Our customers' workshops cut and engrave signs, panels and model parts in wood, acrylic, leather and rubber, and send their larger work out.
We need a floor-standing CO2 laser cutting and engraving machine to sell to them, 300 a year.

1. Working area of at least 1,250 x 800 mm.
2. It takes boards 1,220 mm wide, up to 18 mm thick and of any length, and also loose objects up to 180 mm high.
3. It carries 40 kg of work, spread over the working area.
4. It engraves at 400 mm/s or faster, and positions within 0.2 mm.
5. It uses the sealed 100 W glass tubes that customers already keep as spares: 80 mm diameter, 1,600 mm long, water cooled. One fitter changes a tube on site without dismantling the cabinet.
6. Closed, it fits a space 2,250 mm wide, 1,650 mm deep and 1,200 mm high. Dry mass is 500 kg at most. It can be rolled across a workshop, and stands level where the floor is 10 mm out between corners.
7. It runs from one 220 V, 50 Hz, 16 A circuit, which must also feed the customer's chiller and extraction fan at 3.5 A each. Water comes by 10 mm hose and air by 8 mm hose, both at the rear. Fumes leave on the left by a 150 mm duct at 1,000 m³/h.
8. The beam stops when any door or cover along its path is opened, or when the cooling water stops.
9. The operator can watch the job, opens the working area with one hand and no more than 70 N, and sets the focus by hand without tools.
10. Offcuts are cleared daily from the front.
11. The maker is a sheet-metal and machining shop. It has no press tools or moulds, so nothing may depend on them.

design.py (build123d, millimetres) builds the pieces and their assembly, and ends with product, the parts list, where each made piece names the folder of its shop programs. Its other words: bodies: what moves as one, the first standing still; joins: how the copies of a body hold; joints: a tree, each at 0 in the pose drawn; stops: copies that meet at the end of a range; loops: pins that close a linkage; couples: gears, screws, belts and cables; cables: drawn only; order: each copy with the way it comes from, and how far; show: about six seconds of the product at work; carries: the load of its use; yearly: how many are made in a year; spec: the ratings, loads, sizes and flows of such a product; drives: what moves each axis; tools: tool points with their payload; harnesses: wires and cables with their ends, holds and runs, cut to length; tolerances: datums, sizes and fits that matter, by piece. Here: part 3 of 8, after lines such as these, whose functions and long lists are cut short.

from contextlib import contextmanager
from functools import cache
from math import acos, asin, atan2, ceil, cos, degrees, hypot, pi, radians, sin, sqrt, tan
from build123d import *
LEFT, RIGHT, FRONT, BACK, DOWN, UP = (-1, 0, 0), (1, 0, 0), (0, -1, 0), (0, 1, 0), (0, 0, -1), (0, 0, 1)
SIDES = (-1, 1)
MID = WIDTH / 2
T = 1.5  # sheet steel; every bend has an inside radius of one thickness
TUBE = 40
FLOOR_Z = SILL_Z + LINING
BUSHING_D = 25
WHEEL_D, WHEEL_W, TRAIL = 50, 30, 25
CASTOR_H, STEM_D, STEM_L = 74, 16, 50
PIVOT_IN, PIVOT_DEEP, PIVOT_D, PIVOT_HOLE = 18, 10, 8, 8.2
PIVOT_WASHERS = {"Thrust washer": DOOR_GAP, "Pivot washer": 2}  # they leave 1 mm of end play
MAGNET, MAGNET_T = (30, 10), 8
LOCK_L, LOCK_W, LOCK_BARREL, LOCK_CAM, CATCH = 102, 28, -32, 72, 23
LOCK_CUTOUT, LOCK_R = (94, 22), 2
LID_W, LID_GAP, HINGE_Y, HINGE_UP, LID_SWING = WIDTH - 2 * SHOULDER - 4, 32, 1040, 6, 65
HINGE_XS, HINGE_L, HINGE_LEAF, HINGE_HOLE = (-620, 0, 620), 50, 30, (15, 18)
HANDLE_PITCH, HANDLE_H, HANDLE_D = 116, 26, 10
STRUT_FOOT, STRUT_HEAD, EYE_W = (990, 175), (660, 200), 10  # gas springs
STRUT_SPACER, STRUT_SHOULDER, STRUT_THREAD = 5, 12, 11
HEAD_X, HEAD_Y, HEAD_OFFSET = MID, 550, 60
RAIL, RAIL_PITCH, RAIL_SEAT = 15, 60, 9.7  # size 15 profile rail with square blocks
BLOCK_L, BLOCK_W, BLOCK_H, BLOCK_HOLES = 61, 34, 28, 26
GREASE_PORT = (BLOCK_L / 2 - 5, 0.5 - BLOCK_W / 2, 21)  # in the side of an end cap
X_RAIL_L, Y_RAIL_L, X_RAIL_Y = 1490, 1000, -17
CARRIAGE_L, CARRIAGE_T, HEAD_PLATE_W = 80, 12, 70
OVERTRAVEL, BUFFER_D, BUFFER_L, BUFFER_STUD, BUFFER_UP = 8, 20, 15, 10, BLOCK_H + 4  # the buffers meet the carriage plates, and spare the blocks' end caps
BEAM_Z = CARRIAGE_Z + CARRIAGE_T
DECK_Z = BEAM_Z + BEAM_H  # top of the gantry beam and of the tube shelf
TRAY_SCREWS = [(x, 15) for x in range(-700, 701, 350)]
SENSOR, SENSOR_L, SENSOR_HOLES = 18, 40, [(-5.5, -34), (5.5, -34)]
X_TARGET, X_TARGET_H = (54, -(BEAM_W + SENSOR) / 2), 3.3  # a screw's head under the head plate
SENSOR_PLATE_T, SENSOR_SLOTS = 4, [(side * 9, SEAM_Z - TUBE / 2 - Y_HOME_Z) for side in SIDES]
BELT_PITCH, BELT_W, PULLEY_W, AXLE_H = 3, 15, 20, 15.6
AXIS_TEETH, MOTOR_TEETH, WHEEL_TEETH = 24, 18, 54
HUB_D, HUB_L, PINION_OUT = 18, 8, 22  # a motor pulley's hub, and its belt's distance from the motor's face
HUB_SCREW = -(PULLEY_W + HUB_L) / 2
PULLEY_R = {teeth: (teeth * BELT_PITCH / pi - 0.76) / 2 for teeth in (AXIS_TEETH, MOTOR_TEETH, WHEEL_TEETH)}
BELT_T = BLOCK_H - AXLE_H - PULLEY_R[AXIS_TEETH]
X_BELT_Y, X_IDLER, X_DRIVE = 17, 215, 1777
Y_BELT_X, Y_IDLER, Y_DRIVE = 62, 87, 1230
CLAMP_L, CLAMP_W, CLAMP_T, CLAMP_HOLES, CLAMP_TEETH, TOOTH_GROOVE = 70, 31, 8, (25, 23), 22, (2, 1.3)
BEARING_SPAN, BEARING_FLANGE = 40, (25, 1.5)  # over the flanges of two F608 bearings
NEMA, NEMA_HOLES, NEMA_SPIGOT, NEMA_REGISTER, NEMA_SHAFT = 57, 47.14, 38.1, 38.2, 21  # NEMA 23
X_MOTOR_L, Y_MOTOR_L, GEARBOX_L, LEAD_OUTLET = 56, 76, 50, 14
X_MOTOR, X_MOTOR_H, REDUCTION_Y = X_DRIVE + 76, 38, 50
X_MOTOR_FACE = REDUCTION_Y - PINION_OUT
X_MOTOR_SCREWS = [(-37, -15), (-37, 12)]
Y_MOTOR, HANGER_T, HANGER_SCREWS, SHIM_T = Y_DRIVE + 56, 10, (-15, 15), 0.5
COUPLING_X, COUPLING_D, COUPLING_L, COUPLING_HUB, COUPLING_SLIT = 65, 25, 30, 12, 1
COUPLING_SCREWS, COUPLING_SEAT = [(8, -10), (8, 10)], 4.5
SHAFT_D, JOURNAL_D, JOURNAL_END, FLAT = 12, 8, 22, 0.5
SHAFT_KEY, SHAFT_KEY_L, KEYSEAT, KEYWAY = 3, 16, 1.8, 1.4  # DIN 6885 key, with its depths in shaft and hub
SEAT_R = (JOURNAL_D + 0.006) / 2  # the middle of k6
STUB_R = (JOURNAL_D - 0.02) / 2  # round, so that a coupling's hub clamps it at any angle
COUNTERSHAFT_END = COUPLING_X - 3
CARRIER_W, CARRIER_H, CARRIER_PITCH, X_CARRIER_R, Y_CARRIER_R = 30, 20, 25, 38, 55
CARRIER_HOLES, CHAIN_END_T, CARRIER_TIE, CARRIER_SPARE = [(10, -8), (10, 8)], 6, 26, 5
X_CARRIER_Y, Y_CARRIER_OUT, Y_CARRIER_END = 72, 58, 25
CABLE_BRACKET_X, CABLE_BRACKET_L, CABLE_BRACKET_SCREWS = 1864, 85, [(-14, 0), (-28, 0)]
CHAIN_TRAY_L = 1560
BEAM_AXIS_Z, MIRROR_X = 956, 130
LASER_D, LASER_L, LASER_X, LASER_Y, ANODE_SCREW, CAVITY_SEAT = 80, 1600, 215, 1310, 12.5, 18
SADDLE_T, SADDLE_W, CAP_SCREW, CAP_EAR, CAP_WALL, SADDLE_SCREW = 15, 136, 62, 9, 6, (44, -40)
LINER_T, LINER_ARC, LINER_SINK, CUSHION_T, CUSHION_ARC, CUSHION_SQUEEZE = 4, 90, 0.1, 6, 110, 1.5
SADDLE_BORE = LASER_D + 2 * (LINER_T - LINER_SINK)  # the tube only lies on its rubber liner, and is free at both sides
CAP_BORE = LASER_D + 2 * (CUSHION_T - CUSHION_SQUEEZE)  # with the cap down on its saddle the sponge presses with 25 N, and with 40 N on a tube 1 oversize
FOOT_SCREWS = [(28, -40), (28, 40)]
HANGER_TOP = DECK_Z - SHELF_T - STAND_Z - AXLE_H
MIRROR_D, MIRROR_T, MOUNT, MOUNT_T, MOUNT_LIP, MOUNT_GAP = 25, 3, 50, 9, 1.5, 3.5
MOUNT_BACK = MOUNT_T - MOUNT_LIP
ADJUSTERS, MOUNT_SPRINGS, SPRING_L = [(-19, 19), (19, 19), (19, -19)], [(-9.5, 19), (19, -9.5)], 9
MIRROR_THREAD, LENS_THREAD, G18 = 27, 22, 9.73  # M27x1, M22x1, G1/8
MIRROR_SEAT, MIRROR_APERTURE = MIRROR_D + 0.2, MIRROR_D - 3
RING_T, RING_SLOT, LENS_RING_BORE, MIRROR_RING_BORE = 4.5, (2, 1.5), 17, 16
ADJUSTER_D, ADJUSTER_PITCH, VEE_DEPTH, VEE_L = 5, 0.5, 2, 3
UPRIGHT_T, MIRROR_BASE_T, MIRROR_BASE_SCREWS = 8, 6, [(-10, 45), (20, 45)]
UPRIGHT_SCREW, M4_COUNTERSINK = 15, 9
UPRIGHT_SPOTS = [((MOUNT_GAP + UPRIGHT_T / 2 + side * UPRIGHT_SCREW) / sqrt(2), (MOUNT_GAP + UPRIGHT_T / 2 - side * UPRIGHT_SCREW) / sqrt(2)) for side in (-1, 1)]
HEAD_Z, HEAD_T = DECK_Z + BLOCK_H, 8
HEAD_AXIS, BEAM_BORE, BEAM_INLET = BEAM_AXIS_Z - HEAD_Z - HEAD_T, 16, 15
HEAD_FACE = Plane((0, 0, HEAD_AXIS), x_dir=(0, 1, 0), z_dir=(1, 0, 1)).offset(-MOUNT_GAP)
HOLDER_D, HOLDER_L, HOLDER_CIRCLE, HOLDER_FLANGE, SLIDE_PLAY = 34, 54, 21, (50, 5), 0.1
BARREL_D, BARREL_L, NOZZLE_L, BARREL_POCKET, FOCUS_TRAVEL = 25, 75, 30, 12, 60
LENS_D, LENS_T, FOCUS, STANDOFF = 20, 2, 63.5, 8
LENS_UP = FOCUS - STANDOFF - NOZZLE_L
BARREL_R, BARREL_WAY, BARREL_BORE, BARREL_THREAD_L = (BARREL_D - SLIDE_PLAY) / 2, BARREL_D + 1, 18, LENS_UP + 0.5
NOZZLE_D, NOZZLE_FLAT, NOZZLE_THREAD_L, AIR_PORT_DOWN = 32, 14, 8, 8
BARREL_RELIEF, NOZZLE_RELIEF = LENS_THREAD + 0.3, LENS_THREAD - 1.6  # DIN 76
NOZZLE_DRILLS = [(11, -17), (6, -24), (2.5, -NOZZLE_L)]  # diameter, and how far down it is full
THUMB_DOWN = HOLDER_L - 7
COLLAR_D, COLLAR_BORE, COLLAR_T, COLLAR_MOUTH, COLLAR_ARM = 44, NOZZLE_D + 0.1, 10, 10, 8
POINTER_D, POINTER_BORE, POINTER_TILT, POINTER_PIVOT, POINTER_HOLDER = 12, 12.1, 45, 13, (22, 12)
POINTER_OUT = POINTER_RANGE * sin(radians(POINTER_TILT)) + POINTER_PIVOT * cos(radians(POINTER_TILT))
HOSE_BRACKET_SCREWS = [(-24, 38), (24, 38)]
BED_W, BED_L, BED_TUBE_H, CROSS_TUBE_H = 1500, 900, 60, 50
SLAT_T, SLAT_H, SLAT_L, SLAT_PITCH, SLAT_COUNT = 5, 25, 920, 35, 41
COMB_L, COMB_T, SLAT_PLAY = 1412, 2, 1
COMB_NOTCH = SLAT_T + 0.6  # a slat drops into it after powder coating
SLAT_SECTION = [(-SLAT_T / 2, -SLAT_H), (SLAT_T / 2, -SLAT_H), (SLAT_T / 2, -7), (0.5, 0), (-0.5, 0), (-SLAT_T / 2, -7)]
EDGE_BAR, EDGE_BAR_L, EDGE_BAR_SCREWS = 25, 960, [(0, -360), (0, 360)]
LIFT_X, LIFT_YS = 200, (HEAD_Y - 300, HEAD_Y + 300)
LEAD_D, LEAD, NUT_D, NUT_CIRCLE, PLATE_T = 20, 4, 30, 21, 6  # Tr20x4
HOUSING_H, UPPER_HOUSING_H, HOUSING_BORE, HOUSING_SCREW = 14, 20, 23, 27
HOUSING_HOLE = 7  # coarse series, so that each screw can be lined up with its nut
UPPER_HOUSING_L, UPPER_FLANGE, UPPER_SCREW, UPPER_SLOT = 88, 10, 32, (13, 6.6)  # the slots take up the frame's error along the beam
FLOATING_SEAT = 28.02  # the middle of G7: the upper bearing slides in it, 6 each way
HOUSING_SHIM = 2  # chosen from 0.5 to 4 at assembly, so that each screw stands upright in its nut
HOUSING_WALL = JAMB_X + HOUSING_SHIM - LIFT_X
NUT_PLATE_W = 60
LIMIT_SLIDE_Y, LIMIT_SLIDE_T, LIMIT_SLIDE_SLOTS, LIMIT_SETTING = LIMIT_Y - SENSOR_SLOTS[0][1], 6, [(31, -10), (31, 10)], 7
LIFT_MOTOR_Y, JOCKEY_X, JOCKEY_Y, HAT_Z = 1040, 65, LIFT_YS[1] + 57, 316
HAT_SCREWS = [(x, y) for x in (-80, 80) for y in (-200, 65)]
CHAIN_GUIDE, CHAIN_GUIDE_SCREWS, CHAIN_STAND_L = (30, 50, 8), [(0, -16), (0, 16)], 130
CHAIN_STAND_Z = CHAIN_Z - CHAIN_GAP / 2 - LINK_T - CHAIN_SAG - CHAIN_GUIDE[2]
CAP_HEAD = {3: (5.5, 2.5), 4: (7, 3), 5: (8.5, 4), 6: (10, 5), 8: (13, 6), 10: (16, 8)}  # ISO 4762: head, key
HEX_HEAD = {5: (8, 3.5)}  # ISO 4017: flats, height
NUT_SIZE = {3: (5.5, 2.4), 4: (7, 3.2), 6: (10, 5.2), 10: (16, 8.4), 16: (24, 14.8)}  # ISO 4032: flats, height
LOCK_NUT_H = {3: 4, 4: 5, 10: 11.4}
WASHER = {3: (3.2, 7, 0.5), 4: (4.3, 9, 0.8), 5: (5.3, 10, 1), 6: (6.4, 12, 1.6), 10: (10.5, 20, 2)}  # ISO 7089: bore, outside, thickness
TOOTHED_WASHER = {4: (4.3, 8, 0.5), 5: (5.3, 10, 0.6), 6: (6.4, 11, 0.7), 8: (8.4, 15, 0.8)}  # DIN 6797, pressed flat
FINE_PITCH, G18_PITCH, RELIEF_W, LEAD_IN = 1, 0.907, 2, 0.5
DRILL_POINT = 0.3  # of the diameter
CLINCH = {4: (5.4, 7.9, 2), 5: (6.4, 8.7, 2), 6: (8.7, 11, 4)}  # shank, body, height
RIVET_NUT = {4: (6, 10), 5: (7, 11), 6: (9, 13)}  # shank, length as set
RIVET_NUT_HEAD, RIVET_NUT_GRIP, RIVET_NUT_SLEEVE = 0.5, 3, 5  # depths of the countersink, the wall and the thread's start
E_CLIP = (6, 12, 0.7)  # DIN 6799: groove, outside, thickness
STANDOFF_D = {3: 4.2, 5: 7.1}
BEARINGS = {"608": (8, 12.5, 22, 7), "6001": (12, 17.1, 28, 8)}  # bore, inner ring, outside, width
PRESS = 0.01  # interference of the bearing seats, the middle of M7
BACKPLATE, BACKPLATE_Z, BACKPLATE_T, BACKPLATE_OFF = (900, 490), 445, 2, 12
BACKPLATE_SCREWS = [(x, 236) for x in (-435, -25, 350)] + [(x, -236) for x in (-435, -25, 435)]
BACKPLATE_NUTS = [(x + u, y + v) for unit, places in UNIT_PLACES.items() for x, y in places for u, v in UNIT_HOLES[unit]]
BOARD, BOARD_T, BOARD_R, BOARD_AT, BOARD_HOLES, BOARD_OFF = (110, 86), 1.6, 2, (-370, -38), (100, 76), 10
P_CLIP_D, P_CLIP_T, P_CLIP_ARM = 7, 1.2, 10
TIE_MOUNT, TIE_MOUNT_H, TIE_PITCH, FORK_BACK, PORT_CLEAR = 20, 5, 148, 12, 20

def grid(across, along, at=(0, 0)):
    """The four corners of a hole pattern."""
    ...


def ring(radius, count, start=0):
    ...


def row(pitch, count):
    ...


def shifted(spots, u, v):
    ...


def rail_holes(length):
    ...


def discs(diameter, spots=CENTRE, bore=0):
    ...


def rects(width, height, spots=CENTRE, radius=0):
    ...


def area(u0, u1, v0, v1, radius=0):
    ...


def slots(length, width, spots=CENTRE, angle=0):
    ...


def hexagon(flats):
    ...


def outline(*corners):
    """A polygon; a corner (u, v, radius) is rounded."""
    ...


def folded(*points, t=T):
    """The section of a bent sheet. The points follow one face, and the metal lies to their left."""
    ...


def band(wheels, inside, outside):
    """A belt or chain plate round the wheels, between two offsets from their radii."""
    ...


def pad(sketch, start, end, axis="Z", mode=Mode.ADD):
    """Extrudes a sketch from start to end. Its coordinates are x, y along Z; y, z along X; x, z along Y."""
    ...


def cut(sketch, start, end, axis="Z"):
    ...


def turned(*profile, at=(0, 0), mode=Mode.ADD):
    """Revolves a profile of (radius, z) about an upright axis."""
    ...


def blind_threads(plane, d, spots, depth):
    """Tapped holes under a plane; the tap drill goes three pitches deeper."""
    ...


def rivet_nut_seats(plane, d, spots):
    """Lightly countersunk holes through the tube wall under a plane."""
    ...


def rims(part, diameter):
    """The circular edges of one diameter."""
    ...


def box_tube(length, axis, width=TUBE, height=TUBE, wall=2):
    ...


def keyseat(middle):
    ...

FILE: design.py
@cache
def make_countershaft():
    """Carries the Y reduction's large pulley between the two couplings."""
    end, stub = COUNTERSHAFT_END, STUB_R
    half = [(SEAT_R, PINION_OUT), (stub, PINION_OUT), (stub, end - LEAD_IN), (stub - LEAD_IN, end), (0, end)]
    with BuildPart() as part:
        turned(*[(r, -z) for r, z in half[::-1]], *half)
        keyseat(0)
    return part.part


@cache
def make_x_motor_bracket():
    with BuildPart() as part:
        pad(folded((-28, 0), (X_MOTOR_FACE + 3, 0), (X_MOTOR_FACE + 3, X_MOTOR_H + 31), t=3), -45, 31, "X")
        cut(discs(NEMA_SPIGOT + 0.2, [(0, X_MOTOR_H)]), X_MOTOR_FACE, X_MOTOR_FACE + 3, "Y")  # NEMA 23 mount
        cut(discs(4.5, grid(NEMA_HOLES, NEMA_HOLES, (0, X_MOTOR_H))), X_MOTOR_FACE, X_MOTOR_FACE + 3, "Y")
        cut(slots(10, 5.5, X_MOTOR_SCREWS), 0, 3)  # take-up for the reduction belt
    return part.part


def hanger(half, drop):
    """A plate of the Y reduction, tapped in its top edge."""
    pad(outline((-half, HANGER_TOP), (-half, -drop, 4), (half, -drop, 4), (half, HANGER_TOP)), 0, HANGER_T)
    blind_threads(Plane((0, HANGER_TOP, HANGER_T / 2), x_dir=RIGHT, z_dir=BACK), 5, [(y, 0) for y in HANGER_SCREWS], 10)


@cache
def make_y_motor_plate():
    with BuildPart() as part:
        hanger(32, 30)
        cut(discs(NEMA_REGISTER), 0, HANGER_T)  # NEMA 23 mount
        chamfer(rims(part, NEMA_REGISTER).sort_by(Axis.Z)[0], LEAD_IN)
        cut(discs(5, grid(NEMA_HOLES, NEMA_HOLES)), 0, HANGER_T)  # M5
    return part.part


@cache
def make_y_bearing_plate():
    seat = BEARINGS["608"][2] - PRESS
    with BuildPart() as part:
        hanger(20, 18)
        cut(discs(seat), 0, HANGER_T)  # seat for an F608 bearing
        chamfer(rims(part, seat).sort_by(Axis.Z)[0], LEAD_IN)
    return part.part


@cache
def make_chain_tray():
    lip = X_CARRIER_Y + CARRIER_W / 2 + 5
    with BuildPart() as part:
        pad(folded((5, -T), (lip, -T), (lip, 15)), -CHAIN_TRAY_L / 2, CHAIN_TRAY_L / 2, "X")
        cut(discs(4.5, TRAY_SCREWS + shifted(CARRIER_HOLES, -10, X_CARRIER_Y)), -T, 0)
    return part.part


@cache
def make_cable_bracket():
    """Holds the loop of the X motor's cable away from the Y belt."""
    with BuildPart() as part:
        pad(folded((-36, 0), (0, 0), (0, CABLE_BRACKET_L), t=2), -15, 15)
        fillet(part.edges().filter_by(Axis.X).group_by(Axis.Y)[-1], 3)
        cut(discs(4.5, CABLE_BRACKET_SCREWS), 0, 2, "Y")
    return part.part


@cache
def make_sensor_plate():
    with BuildPart() as part:
        pad(area(-16, 16, SENSOR_SLOTS[0][1] - 10, -10, 3), -SENSOR_PLATE_T, 0)
        cut(discs(3, SENSOR_HOLES), -SENSOR_PLATE_T, 0)  # M3
        cut(slots(9, 4.5, SENSOR_SLOTS, 90), -SENSOR_PLATE_T, 0)  # they set the switch's gap
    return part.part


# Head, mirrors and tube clamps


@cache
def make_head_plate():
    """Its origin lies over the middle of the gantry beam; the tab on the right carries the home switch's target."""
    half, front, flag = HEAD_PLATE_W / 2, -HEAD_OFFSET - 28, X_TARGET[0] + 9
    holder = shifted(ring(HOLDER_CIRCLE, 3), 0, -HEAD_OFFSET)
    with BuildPart() as part:
        pad(outline((-half, front, 5), (half, front, 5), (half, -51, 7), (flag, -51, 3), (flag, -31, 3), (half, -31, 7), (half, 48, 5), (-half, 48, 5)), 0, HEAD_T)
        cut(discs(BARREL_WAY, [(0, -HEAD_OFFSET)]), 0, HEAD_T)
        cut(discs(4.5, grid(BLOCK_HOLES, BLOCK_HOLES, (0, X_RAIL_Y)) + grid(*CLAMP_HOLES, (0, X_BELT_Y)) + holder[1:]), 0, HEAD_T)
        cut(discs(4, holder[:1] + HOSE_BRACKET_SCREWS), 0, HEAD_T)  # M4
        cut(discs(6, [X_TARGET]), 0, HEAD_T)  # M6
    return part.part


@cache
def make_chain_bracket():
    top, riser = BEAM_Z + CARRIER_H + 2 * X_CARRIER_R + CHAIN_END_T - HEAD_Z - HEAD_T, X_CARRIER_Y - CARRIER_W / 2 - 4
    with BuildPart() as part:
        pad(folded((33, 0), (riser, 0), (riser, top), (X_CARRIER_Y + 16, top), t=2), -32, 32, "X")
        cut(discs(4.5, HOSE_BRACKET_SCREWS), 0, 2)
        cut(discs(4.5, shifted(CARRIER_HOLES, -10, X_CARRIER_Y)), top, top + 2)
    return part.part


def adjuster_seats(face):
    """A vee groove for the first adjuster and a cone for the second; the third stands on the plain face."""
    groove, cone = ADJUSTERS[:2]
    loft([face.offset(-depth) * slots(VEE_L + 2 * (VEE_DEPTH - depth), 2 * (VEE_DEPTH - depth), [groove]) for depth in (-1, VEE_DEPTH - 0.04)], mode=Mode.SUBTRACT)
    with Locations(face), Locations(cone):
        Cone(0, 2 * VEE_DEPTH, 2 * VEE_DEPTH, mode=Mode.SUBTRACT)


@cache
def make_head_block():
    """Carries the third mirror at 45 degrees over the lens."""
    slope = HEAD_AXIS - MOUNT_GAP * sqrt(2)
    with BuildPart() as part:
        pad(outline((-25, 0), (17, 0), (17, slope - 17), (-21, slope + 21), (-25, slope + 21)), -MOUNT / 2, MOUNT / 2, "Y")
        cut(discs(BEAM_BORE), 0, 2 * HEAD_AXIS)
        cut(discs(BARREL_WAY), 0, BARREL_POCKET)  # the lens barrel slides up into this
        cut(discs(BEAM_INLET, [(0, HEAD_AXIS)]), -25, 17, "X")
        blind_threads(Plane((0, 0, 0), x_dir=RIGHT, z_dir=DOWN), 4, ring(HOLDER_CIRCLE, 3)[1:], 8.5)
        blind_threads(HEAD_FACE, 3, MOUNT_SPRINGS, 6.5)
        adjuster_seats(HEAD_FACE)
    return part.part


@cache
def make_barrel_holder():
    bore, outside, (flange_d, flange_t) = BARREL_D / 2, (HOLDER_D - SLIDE_PLAY) / 2, HOLDER_FLANGE
    with BuildPart() as part:
        turned((bore, 0), (flange_d / 2, 0), (flange_d / 2, -flange_t), (outside, -flange_t), (outside, 1 - HOLDER_L), (outside - 1, -HOLDER_L),
               (bore + LEAD_IN, -HOLDER_L), (bore, LEAD_IN - HOLDER_L))
        cut(discs(4.5, ring(HOLDER_CIRCLE, 3)), -flange_t, 0)
        cut(discs(4, [(0, -THUMB_DOWN)]), -HOLDER_D, 0, "Y")  # M4 thumbscrew
    return part.part


@cache
def make_lens_barrel():
    thread, seat, bore, shoulder = LENS_THREAD / 2, LENS_D / 2 + 0.1, BARREL_BORE / 2, LENS_UP + LENS_T
    with BuildPart() as part:
        turned((thread, 0), (BARREL_R, 0), (BARREL_R, BARREL_L - LEAD_IN), (BARREL_R - LEAD_IN, BARREL_L), (bore, BARREL_L),
               (bore, shoulder), (seat, shoulder), (seat, BARREL_THREAD_L), (thread, BARREL_THREAD_L))
        cut(discs(BARREL_RELIEF), BARREL_THREAD_L - RELIEF_W, BARREL_THREAD_L)
    return part.part


def retaining_ring(thread, bore):
    """A threaded ring with two slots for its key."""
    with BuildPart() as part:
        pad(discs(thread, bore=bore), 0, RING_T)
        chamfer(rims(part, thread).sort_by(Axis.Z)[0], 0.7)
        cut(rects(thread + 2, RING_SLOT[0]), RING_T - RING_SLOT[1], RING_T)
    return part.part


@cache
def make_lens_ring():
    return retaining_ring(LENS_THREAD, LENS_RING_BORE)


@cache
def make_mirror_ring():
    return retaining_ring(MIRROR_THREAD, MIRROR_RING_BORE)


@cache
def make_nozzle():
    """The lens closes its air chamber, which three drills step down to the orifice."""
    thread, relief, body = LENS_THREAD / 2, NOZZLE_RELIEF / 2, NOZZLE_D / 2
    with BuildPart() as part:
        turned((0, NOZZLE_THREAD_L), (thread - 0.7, NOZZLE_THREAD_L), (thread, NOZZLE_THREAD_L - 0.7), (thread, RELIEF_W), (relief, RELIEF_W), (relief, 0),
               (body, 0), (body, -2 * AIR_PORT_DOWN), (2.5, -NOZZLE_L), (0, -NOZZLE_L))
        for d, z in NOZZLE_DRILLS:
            turned((0, NOZZLE_THREAD_L), (d / 2, NOZZLE_THREAD_L), (d / 2, z), (0, z - DRILL_POINT * d), mode=Mode.SUBTRACT)
        cut(area(NOZZLE_FLAT, body, -body, body), -NOZZLE_L, 0)  # seat of the G1/8 port
        cut(discs(G18, [(0, -AIR_PORT_DOWN)]), 0, body, "X")
    return part.part


@cache
def make_pointer_collar():
    """Grips the nozzle, so that the dot follows the focus; it is open toward the air elbow."""
    face = POINTER_HOLDER[0] / 2
    with BuildPart() as part:
        pad(discs(COLLAR_D), -COLLAR_T / 2, COLLAR_T / 2)
        pad(area(-POINTER_OUT - 6, 0, face, face + COLLAR_ARM, 2), -COLLAR_T / 2, COLLAR_T / 2)
        fillet(part.edges().filter_by(Axis.Z).sort_by_distance((-NOZZLE_D / 2, face + COLLAR_ARM / 2, 0))[:2], 7)
        cut(discs(COLLAR_BORE), -COLLAR_T, COLLAR_T)
        cut(area(COLLAR_MOUTH, COLLAR_D, -COLLAR_D, COLLAR_D), -COLLAR_T, COLLAR_T)
        cut(discs(4), -COLLAR_D, 0, "Y")  # M4 set screw
        cut(discs(4, [(-POINTER_OUT, 0)]), 0, COLLAR_D, "Y")  # M4 for the holder
    return part.part


@cache
def make_pointer_holder():
    """Swivels on its screw to bring the dot onto the focus."""
    width, height = POINTER_HOLDER
    with BuildPart() as part:
        pad(area(-POINTER_PIVOT - 6, width / 2, -width / 2, width / 2, 2), -height / 2, height / 2)
        cut(discs(POINTER_BORE), -height, height)
        cut(discs(4), -width, 0, "Y")  # M4 set screw
        cut(discs(4.5, [(-POINTER_PIVOT, 0)]), -width, width, "Y")
    return part.part


@cache
def make_mirror_plate():
    """Its origin is the middle of the mirror's face."""
    with BuildPart() as part:
        pad(rects(MOUNT, MOUNT, radius=3), -MOUNT_LIP, MOUNT_BACK)
        cut(discs(MIRROR_APERTURE), -MOUNT_LIP, 0)
        cut(discs(MIRROR_SEAT), 0, MOUNT_BACK)
        cut(discs(MIRROR_THREAD - FINE_PITCH), 0.8, MOUNT_BACK)
        cut(discs(MIRROR_THREAD), MIRROR_T - 0.5, MOUNT_BACK)
        cut(discs(ADJUSTER_D, ADJUSTERS), -MOUNT_LIP, MOUNT_BACK)  # M5x0.5
        cut(discs(3.4, MOUNT_SPRINGS), -MOUNT_LIP, MOUNT_BACK)
    return part.part


@cache
def make_mirror_upright():
    foot = DECK_Z + MIRROR_BASE_T - BEAM_AXIS_Z
    with BuildPart() as part:
        pad(outline((-MOUNT / 2, foot), (MOUNT / 2, foot), (MOUNT / 2, MOUNT / 2, 3), (-MOUNT / 2, MOUNT / 2, 3)), -UPRIGHT_T, 0)
        cut(slots(40, 20), -UPRIGHT_T, 0)  # a 12 mm beam passes in and out at 45 degrees
        cut(discs(3, MOUNT_SPRINGS), -UPRIGHT_T, 0)  # M3
        blind_threads(Plane((0, foot, -UPRIGHT_T / 2), x_dir=RIGHT, z_dir=FRONT), 4, [(side * UPRIGHT_SCREW, 0) for side in SIDES], 8)
        adjuster_seats(Plane.XY)
    return part.part


@cache
def make_mirror_base():
    """Its origin lies under the middle of the mirror's face."""
    with BuildPart() as part:
        pad(outline((14, -20, 3), (32, -20, 3), (32, 57, 3), (-22, 57, 3), (-22, 16, 3)), 0, MIRROR_BASE_T)
        cut(slots(14, 5.5, MIRROR_BASE_SCREWS, 90), 0, MIRROR_BASE_T)
        for spot in UPRIGHT_SPOTS:
            turned((0, 0), (M4_COUNTERSINK / 2, 0), (2.25, M4_COUNTERSINK / 2 - 2.25), (2.25, MIRROR_BASE_T), (0, MIRROR_BASE_T), at=spot, mode=Mode.SUBTRACT)  # countersunk for M4
    return part.part


@cache
def make_tube_foot():
    """Its origin lies on the shelf under the saddle's middle."""
    axis = BEAM_AXIS_Z - DECK_Z
    with BuildPart() as part:
        pad(folded((SADDLE_T / 2, 45), (SADDLE_T / 2, 0), (40, 0), t=3), -SADDLE_W / 2, SADDLE_W / 2, "Y")
        cut(discs(LASER_D + 12, [(0, axis)]), 0, 15, "X")
        cut(slots(13, 5.5, [(side * SADDLE_SCREW[0], axis + SADDLE_SCREW[1]) for side in SIDES], 90), 0, 15, "X")  # height setting
        cut(slots(14, 5.5, FOOT_SCREWS, 90), 0, 3)
    return part.part


@cache
def make_tube_saddle():
    with BuildPart() as part:
        pad(area(-SADDLE_W / 2, SADDLE_W / 2, -54, 0, 2), -SADDLE_T / 2, SADDLE_T / 2, "X")
        cut(discs(SADDLE_BORE), -SADDLE_T, SADDLE_T, "X")
        cut(discs(5, [(side * SADDLE_SCREW[0], SADDLE_SCREW[1]) for side in SIDES]), -SADDLE_T, SADDLE_T, "X")  # M5
        blind_threads(Plane.XY, 4, [(0, side * CAP_SCREW) for side in SIDES], 12)
    return part.part


@cache
def make_tube_cap():
    with BuildPart() as part:
        pad(discs(CAP_BORE + 2 * CAP_WALL), -SADDLE_T / 2, SADDLE_T / 2, "X")
        cut(area(-SADDLE_W, SADDLE_W, -LASER_D, 0), -SADDLE_T, SADDLE_T, "X")
        pad(area(-SADDLE_W / 2, SADDLE_W / 2, 0, CAP_EAR), -SADDLE_T / 2, SADDLE_T / 2, "X")
        fillet([edge for edge in part.edges().filter_by(Axis.X) if abs(edge.center().Z - CAP_EAR) < 0.01 and abs(edge.center().Y) < CAP_SCREW], 4.5)
        cut(discs(CAP_BORE), -SADDLE_T, SADDLE_T, "X")
        cut(discs(4.5, [(0, side * CAP_SCREW) for side in SIDES]), 0, CAP_EAR)
    return part.part


def clamp_lining(bore, thickness, arc):
    """A strip that is curved into a clamp's bore, with its middle on top."""
    with BuildPart() as part:
        with BuildSketch(Plane.XY.rotated((90 - arc / 2, 0, 0))):
            with Locations((0, (bore - thickness) / 2)):
                Rectangle(SADDLE_T, thickness)
        revolve(axis=Axis.X, revolution_arc=arc)
    return part.part


@cache
def make_tube_liner():
    return clamp_lining(SADDLE_BORE, LINER_T, LINER_ARC)  # 40 Shore A


@cache
def make_tube_cushion():
    return clamp_lining(CAP_BORE, CUSHION_T, CUSHION_ARC)  # soft EPDM sponge, ASTM D1056 2A1: 25 kPa at this squeeze


# Bed and lift


@cache
def make_bed_long_tube():
    with BuildPart() as part:
        box_tube(BED_W, "X", height=BED_TUBE_H)
    return part.part


@cache
def make_bed_cross_tube():
    with BuildPart() as part:
        box_tube(BED_L - 2 * TUBE, "Y", height=CROSS_TUBE_H, wall=3)
        rivet_nut_seats(Plane.XY.offset(CROSS_TUBE_H / 2), 5, EDGE_BAR_SCREWS)
    return part.part


@cache
def make_slat_carrier():
    """A comb that spaces the slats and keeps them upright; they bear on the tube beside it."""
    with BuildPart() as part:
        pad(rects(COMB_L, 28), 0, COMB_T, "Y")
        cut(rects(COMB_NOTCH, 20, [(x, 9) for x in row(SLAT_PITCH, SLAT_COUNT)]), 0, COMB_T, "Y")
    return part.part


@cache
def make_slat_stop():
    """An angle outside each comb, which keeps the slats from sliding lengthwise."""
    outside = (SLAT_L - BED_L) / 2 + SLAT_PLAY + T
    with BuildPart() as part:
        pad(folded((COMB_T, -6), (outside, -6), (outside, 14)), -COMB_L / 2, COMB_L / 2, "X")
    return part.part


@cache
def make_slat():
    with BuildPart() as part:
        pad(outline(*SLAT_SECTION), -SLAT_L / 2, SLAT_L / 2, "Y")
    return part.part


@cache
def make_edge_bar():
    with BuildPart() as part:
        box_tube(EDGE_BAR_L, "Y", EDGE_BAR, EDGE_BAR)
        cut(discs(5.5, EDGE_BAR_SCREWS), -EDGE_BAR, 0)
        cut(discs(11, EDGE_BAR_SCREWS), 0, EDGE_BAR)  # screw and washer pass the upper wall
    return part.part


@cache
def make_nut_plate():
    with BuildPart() as part:
        pad(area(-NUT_PLATE_W / 2, MID - BED_W / 2 + TUBE - LIFT_X, -NUT_PLATE_W / 2, NUT_PLATE_W / 2, 2), 0, PLATE_T)  # its edge trips the lift's limit switches
        cut(discs(NUT_D + 3), 0, PLATE_T)
        cut(discs(5, ring(NUT_CIRCLE, 4, 45)), 0, PLATE_T)  # M5, drilled from one jig after welding
    return part.part


@cache
def make_lower_housing():
    *_, outside, width = BEARINGS["6001"]
    with BuildPart() as part:
        pad(rects(40, 72, radius=8), -HOUSING_H, 0)
        cut(discs(HOUSING_BORE), -HOUSING_H, 0)
        cut(discs(outside - PRESS), -width, 0)  # seat for a 6001 bearing
        chamfer(rims(part, outside - PRESS).sort_by(Axis.Z)[-1], LEAD_IN)
        cut(discs(HOUSING_HOLE, [(0, side * HOUSING_SCREW) for side in SIDES]), -HOUSING_H, 0)
    return part.part


@cache
def make_upper_housing():
    """It only steadies its screw: the bore has no shoulder, so the housing's height is free."""
    wall, face, half = HOUSING_WALL, HOUSING_WALL + UPPER_FLANGE, UPPER_HOUSING_L / 2
    edge = [(wall, -half), (face, -half), (face, -17.5, 4.5), (19, -17.5, 8)]
    with BuildPart() as part:
        pad(outline(*edge, *[(x, -y, *radius) for x, y, *radius in edge[::-1]]), 0, UPPER_HOUSING_H)
        cut(discs(FLOATING_SEAT), 0, UPPER_HOUSING_H)  # sliding seat for a 6001 bearing
        chamfer(rims(part, FLOATING_SEAT).sort_by(Axis.Z)[0], 2 * LEAD_IN)
        cut(slots(*UPPER_SLOT, [(side * UPPER_SCREW, UPPER_HOUSING_H / 2) for side in SIDES]), wall, face, "X")
    return part.part


@cache
def make_housing_shim():
    with BuildPart() as part:
        pad(rects(UPPER_HOUSING_L, UPPER_HOUSING_H, radius=2), -HOUSING_SHIM, 0, "X")
        cut(discs(HOUSING_HOLE, [(side * UPPER_SCREW, 0) for side in SIDES]), -HOUSING_SHIM, 0, "X")
    return part.part


@cache
def make_limit_slide():
    """Lies under a limit switch's plate; its slots set the height at which the bed stops."""
    with BuildPart() as part:
        pad(area(-17, LIMIT_SLIDE_SLOTS[0][0] + LIMIT_SETTING + 9, -19, 19, 3), -LIMIT_SLIDE_T, 0)
        cut(discs(4, [(u, 0) for u, _ in SENSOR_SLOTS]), -LIMIT_SLIDE_T, 0)  # M4
        cut(slots(2 * LIMIT_SETTING + 4.5, 4.5, LIMIT_SLIDE_SLOTS), -LIMIT_SLIDE_T, 0)
    return part.part

@cache
def make_lift_motor_bracket():
    """A hat section; its origin is the middle of the gearbox's seat."""
    foot = FLOOR_Z - HAT_Z
    with BuildPart() as part:
        pad(folded((-212, foot), (-182, foot), (-182, -3), (47, -3), (47, foot), (77, foot), t=3), -100, 100, "X")
        cut(discs(40.2), -3, 0)  # mount for a size 60 planetary gearbox
        cut(discs(5.5, ring(26, 4, 45)), -3, 0)
        cut(slots(28, 10.5, [(side * JOCKEY_X, JOCKEY_Y - LIFT_MOTOR_Y) for side in SIDES]), -3, 0)  # chain take-up
        cut(discs(6.6, HAT_SCREWS), foot, foot + 3)
    return part.part


@cache
def make_chain_stand():
    """Stands on the floor between the trays, under the middle of the chain's long strand."""
    half, foot = CHAIN_STAND_L / 2, FLOOR_Z + 3 - CHAIN_STAND_Z
    with BuildPart() as part:
        pad(folded((half + 25, foot), (half, foot), (half, 0), (-half, 0), (-half, foot), (-half - 25, foot), t=3), -CHAIN_GUIDE[0] / 2, CHAIN_GUIDE[0] / 2, "X")
        cut(discs(CLINCH[4][0], CHAIN_GUIDE_SCREWS), -3, 0)
    return part.part


@cache
def make_chain_guide():
    length, width, height = CHAIN_GUIDE
    with BuildPart() as part:
        pad(rects(length, width, radius=3), 0, height)
        cut(discs(4.5, CHAIN_GUIDE_SCREWS), 0, height)
    return part.part


# Electrical bay


@cache
def make_backplate():
    with BuildPart() as part:
        pad(rects(*BACKPLATE, radius=5), -BACKPLATE_T, 0)
        cut(discs(6, BACKPLATE_SCREWS), -BACKPLATE_T, 0)
        cut(discs(CLINCH[4][0], BACKPLATE_NUTS), -BACKPLATE_T, 0)
        cut(discs(STANDOFF_D[3], grid(*BOARD_HOLES, BOARD_AT)), -BACKPLATE_T, 0)
    return part.part


@cache
def make_interlock_board():
    with BuildPart() as part:
        pad(rects(*BOARD, radius=BOARD_R), 0, BOARD_T)
        cut(discs(3.2, grid(*BOARD_HOLES)), 0, BOARD_T)
    return part.part


# Bought: fasteners and bearings


@cache
def make_cap_screw(d, length):
    head, key = CAP_HEAD[d]
    with BuildPart() as part:
        turned((0, -length), (0.4 * d, -length), (d / 2, 0.1 * d - length), (d / 2, 0), (head / 2, 0), (head / 2, d), (0, d))
        cut(hexagon(key), 0.45 * d, d)
    return part.part


@cache
def make_hex_screw(d, length):
    flats, height = HEX_HEAD[d]
    with BuildPart() as part:
        turned((0, -length), (0.4 * d, -length), (d / 2, 0.1 * d - length), (d / 2, 0), (0, 0))
        pad(hexagon(flats), 0, height)
    return part.part


@cache
def make_button_screw(d, length):
    with BuildPart() as part:
        turned((0, -length), (d / 2, -length), (d / 2, 0), (0.95 * d, 0), (0.95 * d, 0.1 * d), (0.75 * d, 0.35 * d), (0.4 * d, 0.55 * d), (0, 0.55 * d))
        cut(hexagon(0.6 * d), 0.2 * d, d)
    return part.part


@cache
def make_countersunk_screw(d, length):
    with BuildPart() as part:
        turned((0, -length), (d / 2, -length), (d / 2, -0.62 * d), (1.12 * d, 0), (0, 0))
        cut(hexagon(0.6 * d), -0.44 * d, 0)
    return part.part


@cache
def make_set_screw(d, length):
    with BuildPart() as part:
        turned((0, -length), (0.38 * d, -length), (d / 2, 0.12 * d - length), (d / 2, 0), (0, 0))
        cut(hexagon(d / 2), -d / 2, 0)
    return part.part


@cache
def make_nut(d):
    flats, height = NUT_SIZE[d]
    with BuildPart() as part:
        pad(hexagon(flats), 0, height)
        cut(discs(d), 0, height)
    return part.part


@cache
def make_lock_nut(d):
    flats, height = NUT_SIZE[d]
    with BuildPart() as part:
        add(make_nut(d))
        turned((d / 2, height), (flats / 2 - 0.5, height), (flats / 2 - 0.5, LOCK_NUT_H[d], 0.12 * d), (d / 2, LOCK_NUT_H[d]))  # nylon insert
    return part.part


@cache
def make_washer(d):
    bore, outside, thickness = WASHER[d]
    with BuildPart() as part:
        pad(discs(outside, bore=bore), 0, thickness)
    return part.part


@cache
def make_toothed_washer(d):
    bore, outside, thickness = TOOTHED_WASHER[d]
    with BuildPart() as part:
        pad(discs(outside, bore=bore), 0, thickness)
        cut(discs(outside / 5, ring(outside / 2, 8)), 0, thickness)
    return part.part


@cache
def make_clinch_nut(d):
    shank, body, height = CLINCH[d]
    with BuildPart() as part:
        turned((d / 2, -0.9), (shank / 2, -0.9), (shank / 2, 0), (body / 2, 0), (body / 2, height), (d / 2, height))
    return part.part


@cache
def make_rivet_nut(d):
    """As set: its sleeve has folded into a bulb behind the wall."""
    shank, length, wall = RIVET_NUT[d][0] / 2, RIVET_NUT[d][1], -RIVET_NUT_GRIP
    with BuildPart() as part:
        turned((shank - 0.6, 0), (shank + RIVET_NUT_HEAD, 0), (shank, -RIVET_NUT_HEAD), (shank, wall), (shank + 1.2, wall), (shank + 1.2, wall - 1.2), (shank, wall - 1.2),
               (shank, -length), (d / 2, -length), (d / 2, -RIVET_NUT_SLEEVE), (shank - 0.6, -RIVET_NUT_SLEEVE))
    return part.part


@cache
def make_e_clip():
    groove, outside, thickness = E_CLIP
    with BuildPart() as part:
        pad(discs(outside, bore=groove), 0, thickness)
        cut(area(0, outside, -0.44 * groove, 0.44 * groove), 0, thickness)
    return part.part


@cache
def make_standoff(d, length):
    with BuildPart() as part:
        pad(discs(STANDOFF_D[d], bore=d), 0, length)
    return part.part


@cache
def make_stud(d, length):
    with BuildPart() as part:
        pad(discs(d), 0, length)
    return part.part


@cache
def make_bearing_inner(size):
    bore, inner, _, width = BEARINGS[size]
    with BuildPart() as part:
        pad(discs(inner, bore=bore), 0, width)
        chamfer(rims(part, bore), 0.3)
    return part.part


@cache
def make_bearing_outer(size):
    _, inner, outside, width = BEARINGS[size]
    with BuildPart() as part:
        pad(discs(outside, bore=inner + 0.1), 0, width)
    return part.part


@cache
def make_bearing(size):
    bore, _, outside, width = BEARINGS[size]
    with BuildPart() as part:
        pad(discs(outside, bore=bore), 0, width)
        chamfer(rims(part, bore) + rims(part, outside), 0.3)
    return part.part


@cache
def make_flanged_outer(size):
    _, inner, _, width = BEARINGS[size]
    with BuildPart() as part:
        add(make_bearing_outer(size))
        pad(discs(BEARING_FLANGE[0], bore=inner + 0.1), width - BEARING_FLANGE[1], width)
    return part.part


@cache
def make_rubber_pad():
    with BuildPart() as part:
        turned((0, -3), (4.2, -3), (5, 0), (0, 0))
    return part.part


@cache
def make_switch_magnet():
    """Its poles are its ends, so that its field runs along the reed that lies beside it. It is thick because the steel under it draws off the nearer flux."""
    with BuildPart() as part:
        pad(rects(*MAGNET, radius=0.5), 0, MAGNET_T)
    return part.part


@cache
def make_cable_bushing(wall):
    """Four barbed fingers catch behind the wall."""
    shank = BUSHING_D / 2 - 0.1
    with BuildPart() as part:
        turned((11, -10), (shank - 0.4, -10), (shank + 0.6, -wall - 0.1), (shank, -wall - 0.1), (shank, 0), (14.5, 0), (14.5, 2), (11, 2, 1))
        for angle in (45, 135):
            cut(slots(2 * BUSHING_D, 3, angle=angle), -10, 0)
    return part.part


@cache
def make_cable_clamp():
    """A P-clip about its stud; the wires run along x."""
    eye = [(-P_CLIP_ARM, P_CLIP_D / 2 + P_CLIP_T)]
    with BuildPart() as part:
        pad(area(-5, 5, -P_CLIP_ARM, 5), 0, 2 * P_CLIP_T)
        fillet(part.edges().filter_by(Axis.Z).group_by(Axis.Y)[-1], 4)
        pad(discs(P_CLIP_D + 2 * P_CLIP_T, eye), -5, 5, "X")
        cut(discs(P_CLIP_D, eye), -5, 5, "X")
        cut(discs(4.3), 0, 2 * P_CLIP_T)
    return part.part


@cache
def make_tie_mount():
    with BuildPart() as part:
        pad(rects(TIE_MOUNT, TIE_MOUNT), 0, 1.5)
        pad(rects(9, 9), 0, TIE_MOUNT_H)
        cut(area(-2.5, 2.5, 1.5, 3.5), -5, 5, "Y")
    return part.part


# Bought: cabinet hardware


@cache
def make_castor_stem():
    with BuildPart() as part:
        turned((0, 58), (9, 58), (9, 61), (6, 61), (6, 66), (22, 66), (22, CASTOR_H - 5, 2), (0, CASTOR_H - 5))  # raceway and king pin
        pad(hexagon(NUT_SIZE[STEM_D][0]), CASTOR_H - 5, CASTOR_H)
        pad(discs(STEM_D), CASTOR_H, CASTOR_H + STEM_L)
        chamfer(part.edges().sort_by(Axis.Z)[-1], 1.5)
    return part.part


@cache
def make_castor_fork():
    gap, axle = WHEEL_W / 2 + 0.5, WHEEL_D / 2
    with BuildPart() as part:
        pad(outline((-18, 62), (TRAIL - 8, axle - 8, 5), (TRAIL + 9, axle - 8, 5), (TRAIL + 9, 62)), -gap - 2.5, gap + 2.5, "Y")
        cut(area(-20, 40, 0, 61), -gap, gap, "Y")
        pad(discs(44), 61, 66)
        cut(discs(12.2), 60, 66)
        pad(discs(8, [(TRAIL, axle)]), -gap - 5, gap + 5, "Y")
        pad(outline((30, 62), (30, 56), (52, 50), (76, 46), (76, 54), (55, 58)), -gap - 1, gap + 1, "Y")  # brake pedal
    return part.part


@cache
def make_castor_wheel():
    half = WHEEL_W / 2
    with BuildPart() as part:
        turned((4.1, -half), (WHEEL_D / 2, -half, 5), (WHEEL_D / 2, half, 5), (4.1, half))
    return part.part


@cache
def make_nylon_washer(name):
    with BuildPart() as part:
        pad(discs(14, bore=PIVOT_HOLE), 0, PIVOT_WASHERS[name])
    return part.part


@cache
def make_lock_case():
    with BuildPart() as part:
        pad(rects(LOCK_L, LOCK_W, radius=4), 0, 3)
        chamfer(part.edges().group_by(Axis.Z)[-1], 1)
        pad(rects(LOCK_CUTOUT[0] - 0.4, LOCK_CUTOUT[1] - 0.4, radius=LOCK_R), -16, 0)
        cut(area(-18, 45, -9, 9, 2), 1, 3)
        pad(area(-17, 36, -8, 8, 2), 1, 3)  # flush pull
        cut(area(37, 45, -8, 8, 2), -8, 1)  # finger recess
        cut(discs(14.2, [(LOCK_BARREL, 0)]), -16, 3)
        cut(discs(18.2, [(LOCK_BARREL, 0)]), 0, 3)
        cut(discs(4, [(15, 0)]), -16, -7)  # M4
    return part.part


@cache
def make_lock_barrel():
    with BuildPart() as part:
        turned((0, -CATCH), (7, -CATCH), (7, 0), (9, 0), (9, 4, 1), (0, 4))
        pad(rects(8, 8), -CATCH - 2.5, -CATCH)
        cut(rects(9, 2), -4, 4)  # keyway
        cut(discs(4), -CATCH - 2.5, -CATCH + 7)  # M4
    return part.part


@cache
def make_lock_cam():
    with BuildPart() as part:
        pad(area(-9, 9, -9, LOCK_CAM, 6), -3, 0)
        cut(rects(8.1, 8.1), -3, 0)
        for side in SIDES:
            cut(outline((side * 4, 0), (side * 9, 0), (side * 9, -1.5)), 20, LOCK_CAM, "Y")  # ramps that draw the door shut
    return part.part


@cache
def make_cam_screw():
    with BuildPart() as part:
        turned((0, -8), (2, -8), (2, 0), (7, 0), (7, 1), (3.5, 1), (3.5, 3), (0, 3))
        cut(hexagon(2.5), 1, 3)
    return part.part


@cache
def make_lock_strap():
    with BuildPart() as part:
        pad(folded((-14.5, -T), (-14.5, -18), (14.5, -18), (14.5, -T)), -15, 15, "X")
        cut(discs(4.5), -18, -16)
    return part.part


def hinge_leaf(side):
    pad(area(-HINGE_L / 2, HINGE_L / 2, *sorted((side * 0.5, side * HINGE_LEAF)), 4), -HINGE_UP, -0.5)
    cut(discs(2 * HINGE_UP + 0.6), -HINGE_L, HINGE_L, "X")
    for x in row(2 * HINGE_HOLE[0], 2):
        turned((0, -HINGE_UP), (2.75, -HINGE_UP), (2.75, -3.35), (5.6, -0.5), (0, -0.5), at=(x, side * HINGE_HOLE[1]), mode=Mode.SUBTRACT)


def hinge_knuckle(side, start, end):
    pad(discs(2 * HINGE_UP - 0.4), start, end, "X")
    pad(area(*sorted((0, side * 9)), -5, -0.5), start, end, "X")


@cache
def make_hinge_fixed_leaf():
    with BuildPart() as part:
        hinge_leaf(1)
        hinge_knuckle(1, -HINGE_L / 2, -12)
        hinge_knuckle(1, 12, HINGE_L / 2)
        pad(discs(6), -12, 12, "X")
    return part.part


@cache
def make_hinge_lid_leaf():
    with BuildPart() as part:
        hinge_leaf(-1)
        hinge_knuckle(-1, -11.8, 11.8)
        cut(discs(6.1), -12, 12, "X")
    return part.part


@cache
def make_lid_handle():
    half = HANDLE_PITCH / 2
    with BuildPart() as part:
        with BuildLine(Plane.XZ):
            FilletPolyline((-half, 0), (-half, HANDLE_H), (half, HANDLE_H), (half, 0), radius=17)
        with BuildSketch():
            with Locations((-half, 0)):
                Circle(HANDLE_D / 2)
        sweep()
        cut(discs(5, [(-half, 0), (half, 0)]), 0, 8)  # M5
    return part.part


@cache
def make_strut_pin():
    """A shoulder screw; its origin is the face of the shoulder."""
    head = STRUT_SHOULDER + 0.2
    with BuildPart() as part:
        turned((0, -STRUT_THREAD), (3, -STRUT_THREAD), (3, 0), (4, 0), (4, head), (6.5, head), (6.5, head + 5.5), (0, head + 5.5))
        cut(hexagon(4), head + 2, head + 5.5)
    return part.part


@cache
def make_strut_spacer():
    """Clamped by the pin's shoulder, it gives the pin a wide foot."""
    with BuildPart() as part:
        pad(discs(16, bore=6.1), 0, STRUT_SPACER)
    return part.part


def strut_eye(z):
    pad(discs(18, [(0, z)]), -EYE_W / 2, EYE_W / 2, "X")
    cut(discs(8.1, [(0, z)]), -EYE_W, EYE_W, "X")


@cache
def make_gas_spring_rod(rod, bore, piston):
    """Its origin is the lower eye."""
    with BuildPart() as part:
        turned((0, 6), (rod / 2, 6), (rod / 2, piston), (bore / 2, piston), (bore / 2, piston + 10), (0, piston + 10))
        strut_eye(0)
    return part.part


@cache
def make_gas_spring_tube(rod, bore, mouth, guide, length):
    gland, inside, outside = rod / 2 + 0.02, bore / 2 + 0.05, bore / 2 + 1.5
    with BuildPart() as part:
        turned((gland, mouth), (outside, mouth, 2), (outside, length - 20, 3), (4, length - 20), (4, length - 6), (0, length - 6),
               (0, length - 26), (inside, length - 26), (inside, guide), (gland, guide))
        strut_eye(length)
    return part.part


# Bought: guides and drives


def profile_rail(length):
    """Size 15 rail along x."""
    edge = [(RAIL / 2, 0), (RAIL / 2, 4), (5, 6.5), (5, 8.5), (RAIL / 2, 11), (RAIL / 2, 13.5), (6, RAIL)]
    with BuildPart() as part:
        pad(outline(*edge, *[(-y, z) for y, z in edge[::-1]]), -length / 2, length / 2, "X")
        cut(discs(4.5, [(x, 0) for x in rail_holes(length)]), 0, RAIL)
        cut(discs(7.5, [(x, 0) for x in rail_holes(length)]), RAIL_SEAT, RAIL)
    return part.part


@cache
def make_x_rail():
    return profile_rail(X_RAIL_L)


@cache
def make_y_rail():
    return profile_rail(Y_RAIL_L)


@cache
def make_rail_block():
    track = [(7.55, 4), (5.05, 6.55), (5.05, 8.45), (7.55, 10.95), (7.55, 13.55), (6.05, RAIL + 0.05)]
    with BuildPart() as part:
        pad(rects(40, BLOCK_W), 4.3, BLOCK_H)
        pad(rects(BLOCK_L, BLOCK_W - 1), 4.3, BLOCK_H - 1)  # end caps and wipers
        cut(outline(*track, *[(-y, z) for y, z in track[::-1]]), -BLOCK_L, BLOCK_L, "X")
        cut(discs(4, grid(BLOCK_HOLES, BLOCK_HOLES)), BLOCK_H - 6, BLOCK_H)  # M4
        cut(discs(4, [GREASE_PORT[::2]]), GREASE_PORT[1], GREASE_PORT[1] + 6, "Y")  # M4
    return part.part


@cache
def make_grease_nipple():
    with BuildPart() as part:
        turned((0.6, -4), (2, -4), (2, 2), (1.5, 2), (1.5, 3), (2.3, 4, 0.8), (1.3, 5.5), (0.6, 5.5))
        pad(hexagon(6), 0, 2)
    return part.part


@cache
def make_rail_buffer():
    with BuildPart() as part:
        turned((0, -BUFFER_STUD), (3, -BUFFER_STUD), (3, 0), (BUFFER_D / 2, 0), (BUFFER_D / 2, BUFFER_L, 1), (0, BUFFER_L))
    return part.part


def stepper_body(start, length):
    pad(rects(NEMA, NEMA, radius=4), start - length, start)
    cut(rects(20, 20, grid(NEMA, NEMA), 4), start - length, start - 5)
    pad(area(NEMA / 2, NEMA / 2 + LEAD_OUTLET, -9, 9), start + 3 - length, start + 13 - length)


def stepper_case(length):
    with BuildPart() as part:
        stepper_body(0, length)
        pad(discs(NEMA_SPIGOT), 0, 1.6)
        cut(discs(5.2, grid(NEMA_HOLES, NEMA_HOLES)), -5, 0)
        cut(discs(8.1), -length, 2)
    return part.part


@cache
def make_x_motor_case():
    return stepper_case(X_MOTOR_L)


@cache
def make_y_motor_case():
    return stepper_case(Y_MOTOR_L)


@cache
def make_stepper_shaft(length):
    with BuildPart() as part:
        pad(discs(8), 1 - length, NEMA_SHAFT)
        cut(area(4 - FLAT, 4, -4, 4), NEMA_SHAFT - 15, NEMA_SHAFT)
    return part.part


@cache
def make_lift_motor_case():
    with BuildPart() as part:
        pad(discs(60), -GEARBOX_L, 0)
        pad(discs(40), 0, 3)
        stepper_body(-GEARBOX_L, Y_MOTOR_L)
        cut(discs(5, ring(26, 4, 45)), -10, 0)  # M5
        cut(discs(14.1), -30, 3)
    return part.part


@cache
def make_lift_motor_shaft():
    with BuildPart() as part:
        pad(discs(14), -30, 35)
        cut(area(6, 7, -7, 7), 8, 35)
    return part.part


def timing_pulley(teeth, bore, keyed=True):
    radius = PULLEY_R[teeth]
    with BuildPart() as part:
        pad(discs(2 * radius), -8.5, 8.5)
        cut(discs(1.9, ring(radius - 0.25, teeth)), -8.5, 8.5)
        for start in (-PULLEY_W / 2, 8.5):
            pad(discs(round(2 * radius + 5)), start, start + 1.5)
        cut(discs(bore), -PULLEY_W, PULLEY_W)
        if keyed:
            cut(area(0, bore / 2 + KEYWAY, -SHAFT_KEY / 2, SHAFT_KEY / 2), -PULLEY_W, PULLEY_W)
            for axis in "XY":
                cut(discs(4), 0, radius, axis)  # M4
    return part.part


@cache
def make_drive_pulley():
    return timing_pulley(AXIS_TEETH, 8)


@cache
def make_motor_pulley():
    """Its two set screws sit in a hub beside the teeth."""
    with BuildPart() as part:
        add(timing_pulley(MOTOR_TEETH, 8, keyed=False))
        pad(discs(HUB_D, bore=8), -PULLEY_W / 2 - HUB_L, -PULLEY_W / 2)
        for axis in "XY":
            cut(discs(4, [(0, HUB_SCREW)]), 0, HUB_D, axis)  # M4
    return part.part


@cache
def make_reduction_pulley():
    return timing_pulley(WHEEL_TEETH, 8)


@cache
def make_idler_pulley():
    return timing_pulley(AXIS_TEETH, 9.1, keyed=False)


@cache
def make_idler_core():
    with BuildPart() as part:
        pad(discs(9, bore=5.1), -PULLEY_W / 2 - 0.5, PULLEY_W / 2 + 0.5)
    return part.part


def timing_belt(*wheels):
    with BuildPart() as part:
        pad(band(list(wheels), 0, BELT_T), -BELT_W / 2, BELT_W / 2, "Y")
    return part.part


@cache
def make_x_belt():
    return timing_belt((0, 0, PULLEY_R[AXIS_TEETH]), (X_IDLER - X_DRIVE, 0, PULLEY_R[AXIS_TEETH]))


@cache
def make_y_belt():
    return timing_belt((0, 0, PULLEY_R[AXIS_TEETH]), (Y_IDLER - Y_DRIVE, 0, PULLEY_R[AXIS_TEETH]))


@cache
def make_reduction_belt():
    return timing_belt((0, 0, PULLEY_R[WHEEL_TEETH]), (X_MOTOR - X_DRIVE, X_MOTOR_H - AXLE_H, PULLEY_R[MOTOR_TEETH]))


@cache
def make_y_reduction_belt():
    return timing_belt((0, 0, PULLEY_R[WHEEL_TEETH]), (Y_MOTOR - Y_DRIVE, 0, PULLEY_R[MOTOR_TEETH]))


@cache
def make_shim_ring():
    with BuildPart() as part:
        pad(discs(SHAFT_D, bore=JOURNAL_D + 0.1), 0, SHIM_T)
    return part.part


@cache
def make_parallel_key():
    with BuildPart() as part:
        pad(slots(SHAFT_KEY_L, SHAFT_KEY), 0, SHAFT_KEY)
    return part.part


@cache
def make_shaft_coupling():
    """Each hub is slit on one side, and a screw draws it shut."""
    outside, spider = COUPLING_D / 2, COUPLING_L / 2 - COUPLING_HUB
    with BuildPart() as part:
        pad(discs(COUPLING_D, bore=JOURNAL_D), -COUPLING_L / 2, COUPLING_L / 2)
        cut(discs(COUPLING_D + 1, bore=COUPLING_D - 3), -spider, spider)
        cut(rects(outside, COUPLING_HUB, [(outside / 2, z) for z in row(COUPLING_L - COUPLING_HUB, 2)]), -COUPLING_SLIT / 2, COUPLING_SLIT / 2, "X")
        cut(discs(4, COUPLING_SCREWS), -outside, 0, "X")  # M4
        cut(discs(4.3, COUPLING_SCREWS), 0, outside, "X")
        cut(discs(7.5, COUPLING_SCREWS), COUPLING_SEAT, outside, "X")
    return part.part


def strain_relief():
    """The tongue of an end bracket, waisted for a cable tie."""
    edge = [(15, 4), (CARRIER_TIE + 4, 4), (CARRIER_TIE + 4, 6), (CARRIER_TIE + 7, 6)]
    return outline(*edge, *[(x, -y) for x, y in edge[::-1]])
